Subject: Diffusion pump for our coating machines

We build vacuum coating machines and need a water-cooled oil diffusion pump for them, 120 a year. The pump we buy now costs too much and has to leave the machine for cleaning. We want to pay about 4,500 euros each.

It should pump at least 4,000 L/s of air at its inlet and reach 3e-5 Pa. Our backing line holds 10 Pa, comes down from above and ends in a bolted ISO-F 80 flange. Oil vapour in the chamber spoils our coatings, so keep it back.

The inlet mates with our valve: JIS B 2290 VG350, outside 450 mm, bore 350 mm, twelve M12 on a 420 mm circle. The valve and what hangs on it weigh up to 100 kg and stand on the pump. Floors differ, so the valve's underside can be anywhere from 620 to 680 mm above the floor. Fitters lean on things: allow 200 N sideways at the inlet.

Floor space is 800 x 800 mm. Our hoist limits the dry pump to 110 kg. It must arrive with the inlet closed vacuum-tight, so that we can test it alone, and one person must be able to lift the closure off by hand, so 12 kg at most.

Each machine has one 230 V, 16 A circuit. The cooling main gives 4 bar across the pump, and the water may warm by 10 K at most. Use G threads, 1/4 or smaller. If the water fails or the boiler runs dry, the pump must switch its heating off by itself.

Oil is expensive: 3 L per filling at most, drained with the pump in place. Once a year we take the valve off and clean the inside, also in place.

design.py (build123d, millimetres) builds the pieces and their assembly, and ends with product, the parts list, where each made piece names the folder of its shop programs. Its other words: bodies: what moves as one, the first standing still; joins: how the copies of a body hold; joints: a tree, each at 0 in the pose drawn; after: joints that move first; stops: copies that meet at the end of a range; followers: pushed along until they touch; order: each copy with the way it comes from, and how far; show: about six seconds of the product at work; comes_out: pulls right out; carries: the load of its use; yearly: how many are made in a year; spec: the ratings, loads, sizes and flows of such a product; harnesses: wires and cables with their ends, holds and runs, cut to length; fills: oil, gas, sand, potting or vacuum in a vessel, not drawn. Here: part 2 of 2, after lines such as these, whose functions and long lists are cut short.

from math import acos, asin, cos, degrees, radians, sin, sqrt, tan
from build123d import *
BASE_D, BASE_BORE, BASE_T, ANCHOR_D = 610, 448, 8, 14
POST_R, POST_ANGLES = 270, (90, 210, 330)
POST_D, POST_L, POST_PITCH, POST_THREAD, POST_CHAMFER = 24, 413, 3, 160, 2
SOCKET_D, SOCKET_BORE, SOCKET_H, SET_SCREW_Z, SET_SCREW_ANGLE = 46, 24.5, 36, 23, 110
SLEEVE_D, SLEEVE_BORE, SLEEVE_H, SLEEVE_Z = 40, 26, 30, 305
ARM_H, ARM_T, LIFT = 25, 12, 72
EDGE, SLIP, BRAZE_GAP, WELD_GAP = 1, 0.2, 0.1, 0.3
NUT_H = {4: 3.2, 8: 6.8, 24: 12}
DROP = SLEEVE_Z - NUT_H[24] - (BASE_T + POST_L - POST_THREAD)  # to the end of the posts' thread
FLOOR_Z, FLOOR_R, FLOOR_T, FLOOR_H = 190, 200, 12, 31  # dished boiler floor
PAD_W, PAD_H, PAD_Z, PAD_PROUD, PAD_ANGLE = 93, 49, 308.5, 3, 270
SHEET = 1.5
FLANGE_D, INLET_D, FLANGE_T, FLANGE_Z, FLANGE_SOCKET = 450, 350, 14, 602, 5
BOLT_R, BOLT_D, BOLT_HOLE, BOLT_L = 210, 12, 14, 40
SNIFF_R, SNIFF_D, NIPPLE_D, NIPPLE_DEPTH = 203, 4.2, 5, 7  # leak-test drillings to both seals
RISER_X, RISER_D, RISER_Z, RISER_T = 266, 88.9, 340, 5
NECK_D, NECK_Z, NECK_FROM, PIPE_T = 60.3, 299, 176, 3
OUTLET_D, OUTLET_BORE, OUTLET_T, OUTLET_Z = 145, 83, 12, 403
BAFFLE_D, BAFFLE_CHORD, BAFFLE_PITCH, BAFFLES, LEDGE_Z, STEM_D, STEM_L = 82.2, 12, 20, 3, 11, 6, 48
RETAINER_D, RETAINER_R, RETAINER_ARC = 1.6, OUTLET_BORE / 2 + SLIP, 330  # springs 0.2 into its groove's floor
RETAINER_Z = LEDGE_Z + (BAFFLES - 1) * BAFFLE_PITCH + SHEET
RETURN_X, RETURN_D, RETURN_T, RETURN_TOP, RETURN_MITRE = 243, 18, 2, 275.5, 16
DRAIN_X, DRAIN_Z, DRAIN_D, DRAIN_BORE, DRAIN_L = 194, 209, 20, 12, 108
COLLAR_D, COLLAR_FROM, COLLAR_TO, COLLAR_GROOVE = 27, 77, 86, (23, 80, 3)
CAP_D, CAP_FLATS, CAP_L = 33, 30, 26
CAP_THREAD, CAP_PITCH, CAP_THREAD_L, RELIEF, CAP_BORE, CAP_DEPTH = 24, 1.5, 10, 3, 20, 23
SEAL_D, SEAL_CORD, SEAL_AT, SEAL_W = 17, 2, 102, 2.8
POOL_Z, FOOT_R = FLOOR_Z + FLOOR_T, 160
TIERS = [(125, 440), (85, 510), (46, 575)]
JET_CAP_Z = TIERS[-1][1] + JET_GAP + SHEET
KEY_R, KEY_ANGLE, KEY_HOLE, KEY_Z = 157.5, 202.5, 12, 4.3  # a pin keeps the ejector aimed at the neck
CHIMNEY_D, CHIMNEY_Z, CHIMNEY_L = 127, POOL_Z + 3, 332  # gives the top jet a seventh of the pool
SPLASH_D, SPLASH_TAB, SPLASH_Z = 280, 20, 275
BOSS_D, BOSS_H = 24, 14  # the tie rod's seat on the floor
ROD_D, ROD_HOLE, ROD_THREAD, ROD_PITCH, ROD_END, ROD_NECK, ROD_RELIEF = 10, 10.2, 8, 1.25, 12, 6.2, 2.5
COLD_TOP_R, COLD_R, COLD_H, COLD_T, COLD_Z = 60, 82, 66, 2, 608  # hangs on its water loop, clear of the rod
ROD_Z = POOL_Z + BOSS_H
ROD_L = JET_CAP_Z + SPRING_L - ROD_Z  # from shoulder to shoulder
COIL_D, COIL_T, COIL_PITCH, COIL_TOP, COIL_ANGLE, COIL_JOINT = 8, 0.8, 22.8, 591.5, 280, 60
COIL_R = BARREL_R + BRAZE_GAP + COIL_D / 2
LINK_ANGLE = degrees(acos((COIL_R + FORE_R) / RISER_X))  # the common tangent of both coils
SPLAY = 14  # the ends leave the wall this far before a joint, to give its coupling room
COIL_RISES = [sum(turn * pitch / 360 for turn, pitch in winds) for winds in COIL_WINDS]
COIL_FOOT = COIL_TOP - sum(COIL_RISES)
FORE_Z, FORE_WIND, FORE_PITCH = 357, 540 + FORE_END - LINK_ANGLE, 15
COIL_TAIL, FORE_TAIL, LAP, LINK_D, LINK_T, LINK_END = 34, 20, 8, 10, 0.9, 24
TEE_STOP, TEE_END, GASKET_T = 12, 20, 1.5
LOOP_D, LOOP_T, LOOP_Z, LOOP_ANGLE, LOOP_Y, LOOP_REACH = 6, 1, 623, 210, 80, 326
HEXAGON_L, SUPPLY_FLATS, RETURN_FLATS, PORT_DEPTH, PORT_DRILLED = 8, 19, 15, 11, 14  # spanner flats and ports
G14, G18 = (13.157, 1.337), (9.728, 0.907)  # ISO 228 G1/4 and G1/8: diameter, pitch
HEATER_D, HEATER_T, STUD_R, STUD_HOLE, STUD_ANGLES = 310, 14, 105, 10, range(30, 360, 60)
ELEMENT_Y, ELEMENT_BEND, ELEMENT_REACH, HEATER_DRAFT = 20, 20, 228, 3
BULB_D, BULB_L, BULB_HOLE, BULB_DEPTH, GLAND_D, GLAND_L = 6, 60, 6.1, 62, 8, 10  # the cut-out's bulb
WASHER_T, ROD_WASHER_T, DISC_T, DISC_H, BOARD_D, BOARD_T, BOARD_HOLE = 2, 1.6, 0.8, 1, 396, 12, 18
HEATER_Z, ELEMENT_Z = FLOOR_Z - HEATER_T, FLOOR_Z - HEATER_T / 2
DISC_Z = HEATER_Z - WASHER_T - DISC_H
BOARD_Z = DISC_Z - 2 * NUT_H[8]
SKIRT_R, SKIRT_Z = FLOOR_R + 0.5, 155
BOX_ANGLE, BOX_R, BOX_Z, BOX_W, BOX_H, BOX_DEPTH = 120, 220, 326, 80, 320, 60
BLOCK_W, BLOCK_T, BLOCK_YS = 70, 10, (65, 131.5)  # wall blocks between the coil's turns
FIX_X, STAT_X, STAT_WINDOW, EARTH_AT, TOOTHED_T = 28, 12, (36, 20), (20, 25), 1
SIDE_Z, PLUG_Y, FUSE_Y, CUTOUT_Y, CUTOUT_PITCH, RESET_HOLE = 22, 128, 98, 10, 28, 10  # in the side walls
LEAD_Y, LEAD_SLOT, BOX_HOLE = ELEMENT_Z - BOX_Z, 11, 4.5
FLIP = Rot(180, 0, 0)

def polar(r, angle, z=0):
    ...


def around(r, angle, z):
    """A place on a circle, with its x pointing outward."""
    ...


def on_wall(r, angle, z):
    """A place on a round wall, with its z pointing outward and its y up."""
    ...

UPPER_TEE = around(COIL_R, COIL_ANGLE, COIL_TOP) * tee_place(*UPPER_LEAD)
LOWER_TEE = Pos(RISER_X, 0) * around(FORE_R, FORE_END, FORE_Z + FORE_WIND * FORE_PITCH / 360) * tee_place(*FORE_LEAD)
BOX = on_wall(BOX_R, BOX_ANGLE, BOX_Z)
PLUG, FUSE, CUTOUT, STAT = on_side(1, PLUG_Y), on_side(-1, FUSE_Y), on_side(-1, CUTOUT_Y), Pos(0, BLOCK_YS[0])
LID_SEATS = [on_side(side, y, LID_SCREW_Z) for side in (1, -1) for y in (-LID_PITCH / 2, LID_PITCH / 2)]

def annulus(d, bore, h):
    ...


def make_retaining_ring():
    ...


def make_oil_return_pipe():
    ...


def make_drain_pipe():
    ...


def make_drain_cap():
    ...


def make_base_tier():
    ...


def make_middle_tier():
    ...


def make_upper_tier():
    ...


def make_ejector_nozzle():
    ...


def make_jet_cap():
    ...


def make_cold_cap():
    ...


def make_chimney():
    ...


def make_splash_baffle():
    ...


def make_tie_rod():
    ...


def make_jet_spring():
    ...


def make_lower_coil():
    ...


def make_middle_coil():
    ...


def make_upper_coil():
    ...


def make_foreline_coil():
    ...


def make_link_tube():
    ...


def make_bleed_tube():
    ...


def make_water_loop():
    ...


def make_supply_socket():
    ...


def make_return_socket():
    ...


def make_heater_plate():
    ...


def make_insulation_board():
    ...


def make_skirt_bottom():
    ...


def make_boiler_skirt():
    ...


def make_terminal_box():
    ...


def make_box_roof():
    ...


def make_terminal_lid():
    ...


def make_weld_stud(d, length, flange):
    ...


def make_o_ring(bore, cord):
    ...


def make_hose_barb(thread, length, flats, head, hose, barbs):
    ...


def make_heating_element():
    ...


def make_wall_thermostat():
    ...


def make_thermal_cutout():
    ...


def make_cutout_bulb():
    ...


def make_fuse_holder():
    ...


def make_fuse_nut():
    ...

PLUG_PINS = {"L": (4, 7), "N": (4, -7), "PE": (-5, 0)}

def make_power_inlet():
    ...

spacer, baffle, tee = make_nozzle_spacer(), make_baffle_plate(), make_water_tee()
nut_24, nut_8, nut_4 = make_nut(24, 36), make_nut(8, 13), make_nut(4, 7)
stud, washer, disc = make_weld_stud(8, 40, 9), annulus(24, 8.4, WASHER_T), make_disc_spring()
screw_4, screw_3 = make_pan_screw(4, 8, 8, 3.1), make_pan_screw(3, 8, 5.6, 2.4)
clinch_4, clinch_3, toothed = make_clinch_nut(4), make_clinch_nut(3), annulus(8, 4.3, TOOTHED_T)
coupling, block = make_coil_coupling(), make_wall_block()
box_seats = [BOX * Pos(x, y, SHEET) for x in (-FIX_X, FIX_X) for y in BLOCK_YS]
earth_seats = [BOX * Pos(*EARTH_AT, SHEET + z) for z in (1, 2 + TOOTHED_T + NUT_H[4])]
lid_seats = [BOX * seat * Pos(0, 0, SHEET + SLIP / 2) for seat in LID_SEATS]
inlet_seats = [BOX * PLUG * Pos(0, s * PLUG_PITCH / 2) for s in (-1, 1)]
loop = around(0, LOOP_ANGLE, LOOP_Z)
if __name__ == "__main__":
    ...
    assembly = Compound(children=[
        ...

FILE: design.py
        Pos(RISER_X, 0, RISER_Z + RETAINER_Z + RETAINER_D / 2) * make_retaining_ring(),  # Retaining ring-1
        Pos(RETURN_X, 0, DRAIN_Z) * make_oil_return_pipe(),  # Oil return pipe-1
        on_wall(DRAIN_X, 0, DRAIN_Z) * make_drain_pipe(),  # Drain pipe-1
        on_wall(DRAIN_X + SEAL_AT + SEAL_W / 2, 0, DRAIN_Z) * make_o_ring(SEAL_D, SEAL_CORD),  # Drain O-ring-1
        on_wall(DRAIN_X + COLLAR_TO, 0, DRAIN_Z) * make_drain_cap(),  # Drain cap-1
        Pos(0, 0, ROD_Z) * make_tie_rod(),  # Tie rod-1
        around(KEY_R, KEY_ANGLE, POOL_Z) * make_weld_stud(5, 8, 6.5),  # Key pin-1
        Pos(0, 0, TIERS[0][1]) * make_base_tier(),  # Base tier-1
        on_wall(FOOT_R, 0, NECK_Z) * make_ejector_nozzle(),  # Ejector nozzle-1
        Pos(0, 0, TIERS[1][1]) * make_middle_tier(),  # Middle tier-1
        Pos(0, 0, TIERS[2][1]) * make_upper_tier(),  # Upper tier-1
        *[around(r, a, top) * spacer for r, top in TIERS for a in POST_ANGLES],  # Nozzle spacer
        Pos(0, 0, SPLASH_Z) * make_splash_baffle(),  # Splash baffle-1
        Pos(0, 0, CHIMNEY_Z) * make_chimney(),  # Chimney-1
        Pos(0, 0, JET_CAP_Z) * make_jet_cap(),  # Jet cap-1
        Pos(0, 0, JET_CAP_Z) * make_jet_spring(),  # Jet spring-1
        Pos(0, 0, ROD_Z + ROD_L) * annulus(16, 8.4, ROD_WASHER_T),  # Rod washer-1
        Pos(0, 0, ROD_Z + ROD_L + ROD_WASHER_T) * nut_8,  # Rod nut-1
        Pos(0, 0, COLD_Z) * make_cold_cap(),  # Cold cap-1
        loop * make_water_loop(),  # Water loop-1
        loop * Pos(0, LOOP_Y) * on_wall(LOOP_REACH - LAP, 0, 0) * make_supply_socket(),  # Supply socket-1
        loop * Pos(0, -LOOP_Y) * on_wall(LOOP_REACH - LAP, 0, 0) * make_return_socket(),  # Return socket-1
        around(0, LINK_ANGLE, COIL_FOOT) * make_lower_coil(),  # Lower coil-1
        around(0, COIL_JOINT + SPLAY, COIL_FOOT + COIL_RISES[0]) * make_middle_coil(),  # Middle coil-1
        around(0, COIL_JOINT + SPLAY, COIL_TOP - COIL_RISES[2]) * make_upper_coil(),  # Upper coil-1
        *[around(0, COIL_JOINT, COIL_FOOT + sum(COIL_RISES[:n])) * coupling for n in (1, 2)],  # Coil coupling
        around(COIL_R, LINK_ANGLE, COIL_FOOT) * Pos(0, LAP - COIL_TAIL) * make_link_tube(),  # Link tube-1
        Pos(RISER_X, 0, FORE_Z) * Rot(0, 0, 180 + LINK_ANGLE) * make_foreline_coil(),  # Foreline coil-1
        *[place * tee for place in (UPPER_TEE, LOWER_TEE)],  # Water tee
        UPPER_TEE * on_wall(TEE_END, 0, 0) * annulus(18, 14.2, GASKET_T),  # Barb gasket-1
        UPPER_TEE * on_wall(TEE_END + GASKET_T, 0, 0) * make_hose_barb(G14[0], 8, 17, 6, 8, 5),  # Hose barb-1
        make_bleed_tube(),  # Bleed tube-1
        *[around(STUD_R, a, FLOOR_Z) * FLIP * stud for a in STUD_ANGLES],  # Heater stud
        around(0, BOX_ANGLE, ELEMENT_Z) * make_heating_element(),  # Heating element-1
        around(0, BOX_ANGLE, ELEMENT_Z) * make_heater_plate(),  # Heater plate-1
        *[around(STUD_R, a, HEATER_Z - WASHER_T) * washer for a in STUD_ANGLES],  # Stud washer
        *[around(STUD_R, a, DISC_Z + DISC_H) * FLIP * disc for a in STUD_ANGLES],  # Disc spring
        *[around(STUD_R, a, z) * FLIP * nut_8 for z in (DISC_Z, DISC_Z - NUT_H[8], BOARD_Z - SHEET)
          for a in STUD_ANGLES],  # Stud nut
        Pos(0, 0, BOARD_Z) * make_insulation_board(),  # Insulation board-1
        Pos(0, 0, BOARD_Z - SHEET) * make_skirt_bottom(),  # Skirt bottom-1
        Pos(0, 0, SKIRT_Z) * make_boiler_skirt(),  # Boiler skirt-1
        *[around(BOX_R, BOX_ANGLE, BOX_Z + y) * block for y in BLOCK_YS],  # Wall block
        BOX * make_terminal_box(),  # Terminal box-1
        BOX * Pos(0, BOX_H / 2, BOX_DEPTH / 2) * Rot(-90, 0, 0) * make_box_roof(),  # Box roof-1
        *[BOX * seat * Pos(0, 0, -SHEET) * FLIP * clinch_4 for seat in LID_SEATS],  # Lid nut
        *[seat * Pos(0, 0, -SHEET) * FLIP * clinch_3 for seat in inlet_seats],  # Inlet nut
        *[seat * toothed for seat in box_seats + earth_seats + lid_seats],  # Toothed washer
        *[seat * Pos(0, 0, TOOTHED_T) * screw_4 for seat in box_seats],  # Box screw
        BOX * STAT * make_wall_thermostat(),  # Wall thermostat-1
        *[BOX * STAT * Pos(x, 0, 0.8) * screw_3 for x in (-STAT_X, STAT_X)],  # Thermostat screw
        BOX * CUTOUT * Pos(0, 0, -SHEET) * make_thermal_cutout(),  # Thermal cut-out-1
        BOX * make_cutout_bulb(),  # Cut-out bulb-1
        *[BOX * CUTOUT * Pos(0, s * CUTOUT_PITCH / 2) * screw_4 for s in (-1, 1)],  # Cut-out screw
        BOX * Pos(*EARTH_AT, SHEET) * make_weld_stud(4, 12, 5.5),  # Earth stud-1
        *[seat * Pos(0, 0, TOOTHED_T) * nut_4 for seat in earth_seats],  # Earth nut
        BOX * PLUG * make_power_inlet(),  # Power inlet-1
        *[seat * Pos(0, 0, 3) * screw_3 for seat in inlet_seats],  # Inlet screw
        BOX * FUSE * make_fuse_holder(),  # Fuse holder-1
        BOX * FUSE * Pos(0, 0, -SHEET) * FLIP * make_fuse_nut(),  # Fuse holder nut-1
        BOX * make_terminal_lid(),  # Terminal lid-1
        *[seat * Pos(0, 0, TOOTHED_T) * screw_4 for seat in lid_seats],  # Lid screw
    ])


def copies(name, last, first=1):
    return [f"{name}-{k}" for k in range(first, last + 1)]


def made(material, finish, *names, **more):
    return {name: {"folder": name.lower().replace(" ", "_"), "material": material, "finish": finish, **more} for name in names}


def bought(name, material, finish, grams, *threads):
    return {"bought": name, "material": material, "finish": finish, "grams": grams, "threads": list(threads)}


def thread(male, d, pitch, start, end, along=(0, 0, 1), at=(0, 0, 0)):
    return {"male": male, "d": d, "pitch": pitch, "from": Vector(along) * start + at, "to": Vector(along) * end + at}


def put(names, way=(0, 0, 1), travel=60):
    return {"put": [names] if isinstance(names, str) else names, "from": way, "travel": travel}


def group(name, first, *steps):
    return {"group": name, "steps": [{"put": [first]}, *steps]}


def spade(on, place):
    return {"on": on, "by": "spade 6.3", "at": place.position, "out": place.z_axis.direction, "row": ABOVE}


PAINT, STEEL, STAINLESS = "#4a3f38 paint", "mild steel S235", "stainless steel 304"
ABOVE, BELOW, RIGHT = (0, 0, 1), (0, 0, -1), (1, 0, 0)
BOX_OUT, PLUG_OUT, LOOP_OUT = polar(1, BOX_ANGLE), polar(1, BOX_ANGLE + 90), polar(1, LOOP_ANGLE)
LINK_OUT, TEE_OUT = polar(1, LINK_ANGLE - 90), UPPER_TEE.x_axis.direction
POSTS = list(enumerate(POST_ANGLES, 1))
TIER_NAMES = ["Base tier-1", "Middle tier-1", "Upper tier-1"]
COILS = ["Lower coil-1", "Middle coil-1", "Upper coil-1"]
SPACERS = [copies("Nozzle spacer", 3 * n + 3, 3 * n + 1) for n in range(len(TIERS))]
NUT_RUN, NUT_DROP, CAP_RUN = 360 * LIFT / POST_PITCH, -360 * DROP / POST_PITCH, 360 * CAP_L / CAP_PITCH
NUT_OFF = 360 * (BASE_T + POST_L + POST_PITCH - SLEEVE_Z - SLEEVE_H) / POST_PITCH
UNLOCKED = {f"lock {k}": NUT_RUN for k, _ in POSTS}
WIRE, AMPS = "2.5 mm2 PTFE", 11.3
NEUTRAL_WAY = [(BOX * Pos(at)).position for at in ((-5, FUSE_Y, 42), (20, CUTOUT_Y, 38), (0, -BOX_H / 4, 38))]
FUSE_UNIT = "panel fuse holder 250 V 20 A with ceramic fuse 6.3 x 32, T 16 A"
CUTOUT_UNIT = "capillary thermal cut-out, 340 C, manual reset, 250 V 16 A, stainless bulb 6 x 50 with gland M8"
JOINT_IN, JOINT_OUT = polar(1, COIL_JOINT + 90 - SPLAY), polar(1, COIL_JOINT + 90 + SPLAY)

PUMP_ORDER = [
    {"put": ["Boiler floor-1"]}, put("Key pin-1"), put("Barrel-1", travel=420),
    put("Drain pipe-1", RIGHT),
    group("foreline", "Lower gore-1", put("Foreline neck-1", (-1, 0, 0)), put("Oil return pipe-1", BELOW),
          put("Upper gore-1"), put("Foreline riser-1")),
    {"put": ["@foreline"], "path": [(12, 0, 0), (0, 0, 30), (100, 0, 0)]}, put("Name pad-1", polar(1, PAD_ANGLE)),
    *[put(f"{name}-{k}", polar(1, a)) for k, a in POSTS for name in ("Arm", "Sleeve")],  # in the jig that sets the post sockets
    group("coils", COILS[0], put("Coil coupling-1", JOINT_IN, 12), put(COILS[1], JOINT_OUT, 12),
          put("Coil coupling-2", JOINT_IN, 12), put(COILS[2], JOINT_OUT, 12),
          put("Link tube-1", LINK_OUT, 20), put("Foreline coil-1", LINK_OUT, 20)),
    put("@coils", travel=300),  # sprung open to go on, then drawn tight
    put(copies("Wall block", 2), BOX_OUT), put(["Inlet flange-1", "Outlet flange-1"]),
    put(copies("Heater stud", 6), BELOW),  # gun-welded through a template, once the welded body's heater face is turned flat
    put("Water tee-1", TEE_OUT), put("Water tee-2", LOWER_TEE.x_axis.direction),
    put("Barb gasket-1", TEE_OUT), put("Hose barb-1", TEE_OUT),
    {"put": ["Bleed tube-1"], "path": [(0, 0, -13), polar(150, 300)]},
    group("heater", "Heating element-1", put("Heater plate-1")), put("@heater", BELOW),
    *[put(copies(name, 6), BELOW) for name in ("Stud washer", "Disc spring", "Stud nut")],
    put(copies("Stud nut", 12, 7), BELOW),  # these lock the first six, and the skirt is clamped to them
    group("box", "Terminal box-1", put("Box roof-1"), put("Earth stud-1", BOX_OUT, 70),
          put(copies("Lid nut", 2) + copies("Inlet nut", 2), -PLUG_OUT, 10), put(copies("Lid nut", 4, 3), PLUG_OUT, 10),
          put("Toothed washer-5", BOX_OUT, 70), put("Earth nut-1", BOX_OUT, 70)),
    put("@box", BOX_OUT), put([*copies("Toothed washer", 4), "Wall thermostat-1"], BOX_OUT, 80),
    put(copies("Box screw", 4) + copies("Thermostat screw", 2), BOX_OUT, 80),
    {"put": ["Thermal cut-out-1"], "path": [PLUG_OUT * 10, BOX_OUT * 70]}, put("Cut-out bulb-1", BOX_OUT, 190),
    put([*copies("Cut-out screw", 2), "Fuse holder-1"], -PLUG_OUT, 45),
    {"put": ["Fuse holder nut-1"], "path": [PLUG_OUT * 45, BOX_OUT * 60]},
    put("Power inlet-1", PLUG_OUT), put(copies("Inlet screw", 2), PLUG_OUT),
    put("Toothed washer-6", BOX_OUT, 70), put("Earth nut-2", BOX_OUT, 70), put("Terminal lid-1", BOX_OUT, 70),
    put(copies("Toothed washer", 8, 7), PLUG_OUT), put(copies("Lid screw", 2), PLUG_OUT),
    put(copies("Toothed washer", 10, 9), -PLUG_OUT, 30), put(copies("Lid screw", 4, 3), -PLUG_OUT, 30),
    group("skirt", "Boiler skirt-1", put("Skirt bottom-1", BELOW), put("Insulation board-1")),
    put("@skirt", BELOW, 80), put(copies("Stud nut", 18, 13), BELOW),
    put("Tie rod-1"),  # driven home by two nuts locked on its top
    group("base tier", TIER_NAMES[0], put("Ejector nozzle-1", RIGHT), put("Splash baffle-1", BELOW, 100), put(SPACERS[0])),
    put("@base tier", travel=430),
    group("middle tier", TIER_NAMES[1], put(SPACERS[1])), put("@middle tier", travel=230),
    group("upper tier", TIER_NAMES[2], put("Chimney-1", BELOW, 100), put(SPACERS[2])), put("@upper tier", travel=430),
    put("Jet cap-1", travel=80), put("Jet spring-1"), put("Rod washer-1"), put("Rod nut-1"),
    group("baffle", "Baffle stem-1", *[put(plate, travel=70) for plate in copies("Baffle plate", BAFFLES)]),
    put("@baffle", travel=80), {"put": ["Retaining ring-1"], "in_place": "opened"},  # squeezed, it opens in its groove
    put("Drain O-ring-1", RIGHT), put("Inlet O-ring-1"),
    group("cold cap", "Cold cap ring-1", {"put": ["Water loop-1"], "path": [LOOP_OUT * -190, (0, 0, -40)]},
          put("Cold cap-1", BELOW), put(["Supply socket-1", "Return socket-1"], LOOP_OUT), put("Test nipple-1", RIGHT)),
    put("@cold cap", travel=100), put("Inlet O-ring-2"),
    group("cover", "Blanking cover-1", put("Cover bracket-1")), put("@cover"),
    put(copies("Cover bolt", 10) + copies("Lifting eye", 2)),
]
WELDS = {  # TIG; the vacuum seams are continuous, the studs are gun-welded; beads are left off
    "Base ring-1": copies("Post socket", 3),
    "Boiler floor-1": ["Key pin-1", "Barrel-1", "Drain pipe-1", *copies("Heater stud", 6)],
    "Barrel-1": ["Inlet flange-1", "Foreline neck-1", "Name pad-1", *copies("Arm", 3)],
    "Lower gore-1": ["Foreline neck-1", "Upper gore-1", "Oil return pipe-1"],
    "Foreline riser-1": ["Upper gore-1", "Outlet flange-1"], "Drain pipe-1": ["Oil return pipe-1"],
    "Blanking cover-1": ["Cover bracket-1"], "Boiler skirt-1": ["Skirt bottom-1"],
    "Terminal box-1": ["Earth stud-1", "Box roof-1"], "Baffle stem-1": copies("Baffle plate", BAFFLES),
    "Splash baffle-1": ["Base tier-1"], "Ejector nozzle-1": ["Base tier-1"], "Chimney-1": ["Upper tier-1"],
    **dict(zip(TIER_NAMES, SPACERS)), **{f"Arm-{k}": [f"Sleeve-{k}"] for k, _ in POSTS},
}
BRAZES = {
    "Barrel-1": COILS + copies("Wall block", 2), "Coil coupling-1": COILS[:2], "Coil coupling-2": COILS[1:],
    COILS[0]: ["Link tube-1"], "Foreline coil-1": ["Foreline riser-1", "Link tube-1"],
    "Water loop-1": ["Cold cap ring-1", "Cold cap-1", "Supply socket-1", "Return socket-1"],
}

product = {
    "name": "Oil diffusion vacuum pump",
    "yearly": 120,
    "pieces": {  # paint is on the outside only: vacuum, seal, heater and earth faces and threads are bare
        **made(STEEL, PAINT, "Base ring", "Post socket", "Sleeve", "Arm", "Inlet flange", "Cold cap ring",
               "Blanking cover", "Cover bracket", "Outlet flange", "Oil return pipe", "Wall block"),
        **made(STEEL, PAINT, "Barrel", "Foreline neck", "Lower gore", "Upper gore", "Foreline riser", inside="steel"),
        **made(STEEL, PAINT, "Boiler floor", threads=[thread(False, ROD_THREAD, ROD_PITCH, FLOOR_T, FLOOR_T + BOSS_H)]),
        **made(STEEL, PAINT, "Post", threads=[thread(True, POST_D, POST_PITCH, POST_L - POST_THREAD, POST_L)]),
        **made(STEEL, PAINT, "Drain pipe",
               threads=[thread(True, CAP_THREAD, CAP_PITCH, COLLAR_TO + RELIEF, COLLAR_TO + CAP_THREAD_L + EDGE)]),
        **made(STEEL, PAINT, "Drain cap", threads=[thread(False, CAP_THREAD, CAP_PITCH, 0, CAP_THREAD_L)]),
        **made("steel DC01", PAINT, "Name pad", "Boiler skirt", "Skirt bottom", "Terminal box", "Box roof", "Terminal lid"),
        **made("steel DC01", "nickel", "Base tier", "Middle tier", "Upper tier", "Jet cap", "Nozzle spacer", "Splash baffle"),
        **made(STEEL, "nickel", "Chimney", "Ejector nozzle"),
        **made(STAINLESS, "stainless steel", "Jet spring", "Baffle plate", "Baffle stem"),
        **made(STAINLESS, "stainless steel", "Tie rod",
               threads=[thread(True, ROD_THREAD, ROD_PITCH, z, z + ROD_END - ROD_RELIEF) for z in (-ROD_END, ROD_L + ROD_RELIEF)]),
        **made("stainless spring steel 301", "stainless steel", "Retaining ring", flexible=True),
        **made("copper", PAINT, "Lower coil", "Middle coil", "Upper coil", "Coil coupling", "Foreline coil", "Link tube", "Bleed tube"),
        **made(STAINLESS, PAINT, "Water loop"),
        **made("copper", "copper", "Cold cap"),
        **made("brass CW617N", PAINT, "Supply socket", "Return socket"),
        **made("aluminium A356", "aluminium", "Heater plate"),
        **made("ceramic fibre board", "white ceramic", "Insulation board"),
        "Height nut": {"bought": "ISO4035 M24", "finish": PAINT},
        "Lock nut": {"bought": "ISO4035 M24", "finish": PAINT},
        "Set screw": {"bought": "ISO4026 M8x16", "finish": "blackened steel"},
        "Cover bolt": {"bought": "ISO4017 M12x40", "finish": PAINT},
        "Rod nut": {"bought": "ISO4032 M8", "material": STAINLESS, "finish": "stainless steel"},
        "Stud nut": {"bought": "ISO4032 M8", "material": STAINLESS, "finish": "stainless steel"},
        "Rod washer": {"bought": "ISO7089 M8", "material": STAINLESS, "finish": "stainless steel"},
        "Earth nut": {"bought": "ISO4032 M4"},
        "Box screw": {"bought": "ISO7045 M4x8"},
        "Thermostat screw": {"bought": "ISO7045 M3x8"},
        "Cut-out screw": {"bought": "ISO7045 M4x8"},
        "Inlet screw": {"bought": "ISO7045 M3x8"},
        "Inlet nut": {"bought": "CLINCH M3"},
        "Lid screw": {"bought": "ISO7045 M4x8"},
        "Lid nut": {"bought": "CLINCH M4"},
        "Inlet O-ring": {"bought": "ORING 380x6", "material": "rubber FKM"},
        "Drain O-ring": {"bought": "ORING 17x2", "material": "rubber FKM"},
        "Lifting eye": bought("eye bolt M12 x 40, long shank", "forged steel C15E", PAINT, 80,
                              thread(True, BOLT_D, 1.75, -BOLT_L, 0)),
        "Heater stud": bought("weld stud M8 x 40, ISO 13918 PT, steel 4.8, copper plated", STEEL, "copper plated steel", 13,
                              thread(True, 8, 1.25, 2, 40)),
        "Earth stud": bought("weld stud M4 x 12, ISO 13918 PT, steel 4.8, copper plated", STEEL, "copper plated steel", 1,
                             thread(True, 4, 0.7, 2, 12)),
        "Key pin": bought("weld pin 5 x 8, ISO 13918 UT, stainless", STAINLESS, "stainless steel", 1.5),
        "Stud washer": bought("large washer ISO7093 M8, 24 x 2, stainless", STAINLESS, "stainless steel", 6),
        "Toothed washer": bought("toothed lock washer DIN 6798 A M4", "spring steel", "zinc steel", 0.2),
        "Disc spring": bought("disc spring 23 x 8.2 x 0.8, 1.55 high, alloy 718", "nickel alloy 718", "stainless steel", 2.4),
        "Barb gasket": bought("flat sealing ring DIN 7603 14 x 18 x 1.5, copper, for M14", "copper, annealed", PAINT, 1.3),
        "Water tee": bought("compression tee, tubes 8 and 5, G1/4 female, 0.8 orifice in the branch", "brass", PAINT, 45,
                            thread(False, *G14, TEE_END - PORT_DEPTH, TEE_END, RIGHT)),
        "Hose barb": bought("hose barb fitting G1/4, hose 8 mm, straight, brass", "brass", PAINT, 23, thread(True, *G14, -8, 0)),
        "Test nipple": bought("short hose nipple M5, hose 4 mm", "brass", "nickel", 3, thread(True, NIPPLE_D, 0.8, -5, 0)),
        "Heating element": bought("tubular heating element 230 V 2600 W, sheath 8, double ring", "nickel alloy 625",
                                  "stainless steel", 320),
        "Wall thermostat": bought("bimetal disc thermostat, 60 C, opens when hot, manual reset, 250 V 16 A", "phenolic",
                                  "black plastic", 6),
        "Thermal cut-out": bought(CUTOUT_UNIT, "steatite ceramic", "white ceramic", 65,
                                  *[thread(False, 4, 0.7, -8, 0, at=(0, s * CUTOUT_PITCH / 2, 0)) for s in (-1, 1)]),
        "Cut-out bulb": bought(CUTOUT_UNIT, STAINLESS, "stainless steel", 18,
                               thread(True, GLAND_D, 1.25, -GLAND_L, 0, at=(0, LEAD_Y, HEATER_D / 2 - BOX_R))),
        "Fuse holder": bought(FUSE_UNIT, "bakelite", "black plastic", 14, thread(True, 12, 1, -10, 0)),
        "Fuse holder nut": bought(FUSE_UNIT, "brass", "nickel", 2, thread(False, 12, 1, 0, 3)),
        "Power inlet": bought("IEC appliance inlet C22, hot condition, 250 V 16 A, screwed", "bakelite", "black plastic", 25),
    },
    "bodies": {
        "stand": ["Base ring-1"],
        "pump": [name for step in PUMP_ORDER for s in step.get("steps", [step]) for name in s["put"] if name[0] != "@"],
        "drain cap": ["Drain cap-1"],
        **{f"{nut.lower()} {k}": [f"{nut}-{k}"] for nut in ("Lock nut", "Height nut") for k, _ in POSTS},
    },
    "joins": [
        *[[a, b, "weld"] for a, others in WELDS.items() for b in others],
        *[[a, b, "solder"] for a, others in BRAZES.items() for b in others],
        ["Water tee-1", "Upper coil-1", "crimp"], ["Water tee-2", "Foreline coil-1", "crimp"],
        ["Water tee-1", "Bleed tube-1", "crimp"], ["Water tee-2", "Bleed tube-1", "crimp"],
        *[[nut, "Terminal box-1", "press"] for nut in copies("Lid nut", 4) + copies("Inlet nut", 2)],
        ["Heater plate-1", "Heating element-1", "overmould"],
        ["Baffle plate-1", "Foreline riser-1", "rests"], ["Insulation board-1", "Skirt bottom-1", "rests"],
        ["Base tier-1", "Boiler floor-1", "rests"],  # the jet spring also presses the tiers down
        *[[tier, spacer, "rests"] for tier, ring in zip([*TIER_NAMES[1:], "Jet cap-1"], SPACERS) for spacer in ring],
        ["Retaining ring-1", "Foreline riser-1", "snap"],  # keeps the baffle on the riser's ledge
    ],
    "joints": [
        *[{"name": f"lock {k}", "type": "screw", "on": "stand", "moves": f"lock nut {k}", "at": polar(POST_R, a, SLEEVE_Z),
           "axis": ABOVE, "pitch": POST_PITCH, "range": [0, NUT_OFF], "comes_out": True} for k, a in POSTS],
        {"name": "height", "type": "slide", "on": "stand", "moves": "pump", "at": polar(POST_R, POST_ANGLES[0], SLEEVE_Z),
         "axis": ABOVE, "range": [-DROP, LIFT], "after": UNLOCKED},
        *[{"name": f"jack {k}", "type": "screw", "on": "stand", "moves": f"height nut {k}", "at": polar(POST_R, a, SLEEVE_Z),
           "axis": ABOVE, "pitch": POST_PITCH, "range": [NUT_DROP, NUT_RUN],
           "after": UNLOCKED | ({"jack 1": NUT_RUN} if k > 1 else {"jack 2": NUT_DROP, "jack 3": NUT_DROP})} for k, a in POSTS],
        {"name": "drain", "type": "screw", "on": "pump", "moves": "drain cap", "at": (DRAIN_X + COLLAR_TO, 0, DRAIN_Z),
         "axis": RIGHT, "pitch": CAP_PITCH, "range": [0, CAP_RUN], "comes_out": True},
    ],
    "followers": [{"joint": "height", "between": ["Sleeve-1", "Height nut-1"], "toward": -1}],
    "stops": [
        {"joint": "height", "at": LIFT, "between": ["Sleeve-1", "Lock nut-1"]},
        *[{"joint": f"jack {k}", "at": NUT_RUN, "between": [f"Height nut-{k}", f"Sleeve-{k}"]} for k in (2, 3)],
        {"joint": "drain", "at": 0, "between": ["Drain cap-1", "Drain pipe-1"]},
    ],
    "harnesses": [{
        "name": name, "after": "Inlet screw-2", "ends": {"a": a, "b": b}, "runs": [["a", *run, "b"]],
        "wires": [[net, "a.1", "b.1", f"{WIRE} {colour}", AMPS]],
    } for name, net, colour, run, a, b in [
        ("Live", "L", "brown", [70], spade("Power inlet-1", BOX * PLUG * Pos(*PLUG_PINS["L"], -24) * FLIP),
         spade("Fuse holder-1", BOX * FUSE * Pos(-4, 0, -39) * FLIP)),
        ("Fused live", "L1", "brown", [60], spade("Fuse holder-1", BOX * FUSE * Pos(4, 0, -39) * FLIP),
         spade("Wall thermostat-1", BOX * STAT * Pos(6, 0, 19))),
        ("Safety link", "L2", "brown", [70], spade("Wall thermostat-1", BOX * STAT * Pos(-6, 0, 19)),
         spade("Thermal cut-out-1", BOX * CUTOUT * Pos(0, CUTOUT_PITCH / 2, -35) * FLIP)),
        ("Heater feed", "L3", "black", [180], spade("Thermal cut-out-1", BOX * CUTOUT * Pos(0, -CUTOUT_PITCH / 2, -35) * FLIP),
         spade("Heating element-1", BOX * Pos(ELEMENT_Y, LEAD_Y, 16))),
        ("Neutral", "N", "blue", [315, *NEUTRAL_WAY], spade("Power inlet-1", BOX * PLUG * Pos(*PLUG_PINS["N"], -24) * FLIP),
         spade("Heating element-1", BOX * Pos(-ELEMENT_Y, LEAD_Y, 16))),
        ("Earth", "PE", "green-yellow", [125], spade("Power inlet-1", BOX * PLUG * Pos(*PLUG_PINS["PE"], -24) * FLIP),
         {"on": "Earth stud-1", "by": "ring M4", "at": (BOX * Pos(*EARTH_AT, SHEET + 1 + TOOTHED_T + NUT_H[4])).position,
          "out": ABOVE, "row": BOX_OUT}),
    ]],
    "order": [
        *PUMP_ORDER, put("Drain cap-1", RIGHT),
        group("stand", "Base ring-1", put(copies("Post socket", 3)), put(copies("Post", 3)),
              *[put(f"Set screw-{k}", polar(1, a + SET_SCREW_ANGLE), 20) for k, a in POSTS],
              put(copies("Height nut", 3), travel=140)),
        put("@stand", BELOW, 280),  # the pump is lowered onto the stand by its eyes
        put(copies("Lock nut", 3), travel=100),
    ],
    "show": [
        {"move": UNLOCKED, "seconds": 1.5},
        {"move": {f"jack {k}": NUT_RUN for k, _ in POSTS}, "seconds": 2.5},
        {"move": {"drain": CAP_RUN}, "seconds": 1},
        {"move": {"drain": 0}, "seconds": 1},
    ],
    "carries": [{"on": ["Cold cap ring-1"], "newtons": 1000}],  # a baffle and a valve on the inlet
    "fills": [{"in": "Barrel-1", "of": "silicone oil", "litres": 2.7}],  # 28 deep on the boiler floor
    "spec": {
        "volts": 230, "watts": 2600, "mbar": 3e-7, "hot": {"Heating element-1": 400, "Heater plate-1": 300, "Boiler floor-1": 240},
        "vacuum": ["Barrel-1", "Boiler floor-1", "Inlet flange-1", "Cold cap ring-1", "Blanking cover-1", "Foreline neck-1",
                   "Lower gore-1", "Upper gore-1", "Foreline riser-1", "Outlet flange-1"],
        "mates": [["Outlet flange-1", "ISO-F80 flange", (RISER_X, 0, OUTLET_Z + OUTLET_T), ABOVE], ["Inlet flange-1", "PCD 420"],
                  ["Supply socket-1", "G1/4"], ["Return socket-1", "G1/8"], ["Water tee-2", "G1/4"]],
        "loads": [{"in": "Barrel-1", "bar": -1}, {"in": "Blanking cover-1", "bar": -1}, {"in": "Upper coil-1", "bar": 4}],
        "flows": [
            {"of": "air", "bar": -1, "in": (120, 0, FLANGE_Z), "out": (RISER_X + 25, 0, OUTLET_Z)},
            {"of": "water", "bar": 4, "in": UPPER_TEE.position, "out": LOWER_TEE.position},
            {"of": "water", "bar": 4, **{end: (around(LOOP_REACH + LAP, LOOP_ANGLE, LOOP_Z) * Pos(0, y)).position
                                         for end, y in (("in", LOOP_Y), ("out", -LOOP_Y))}},
        ],
    },
}
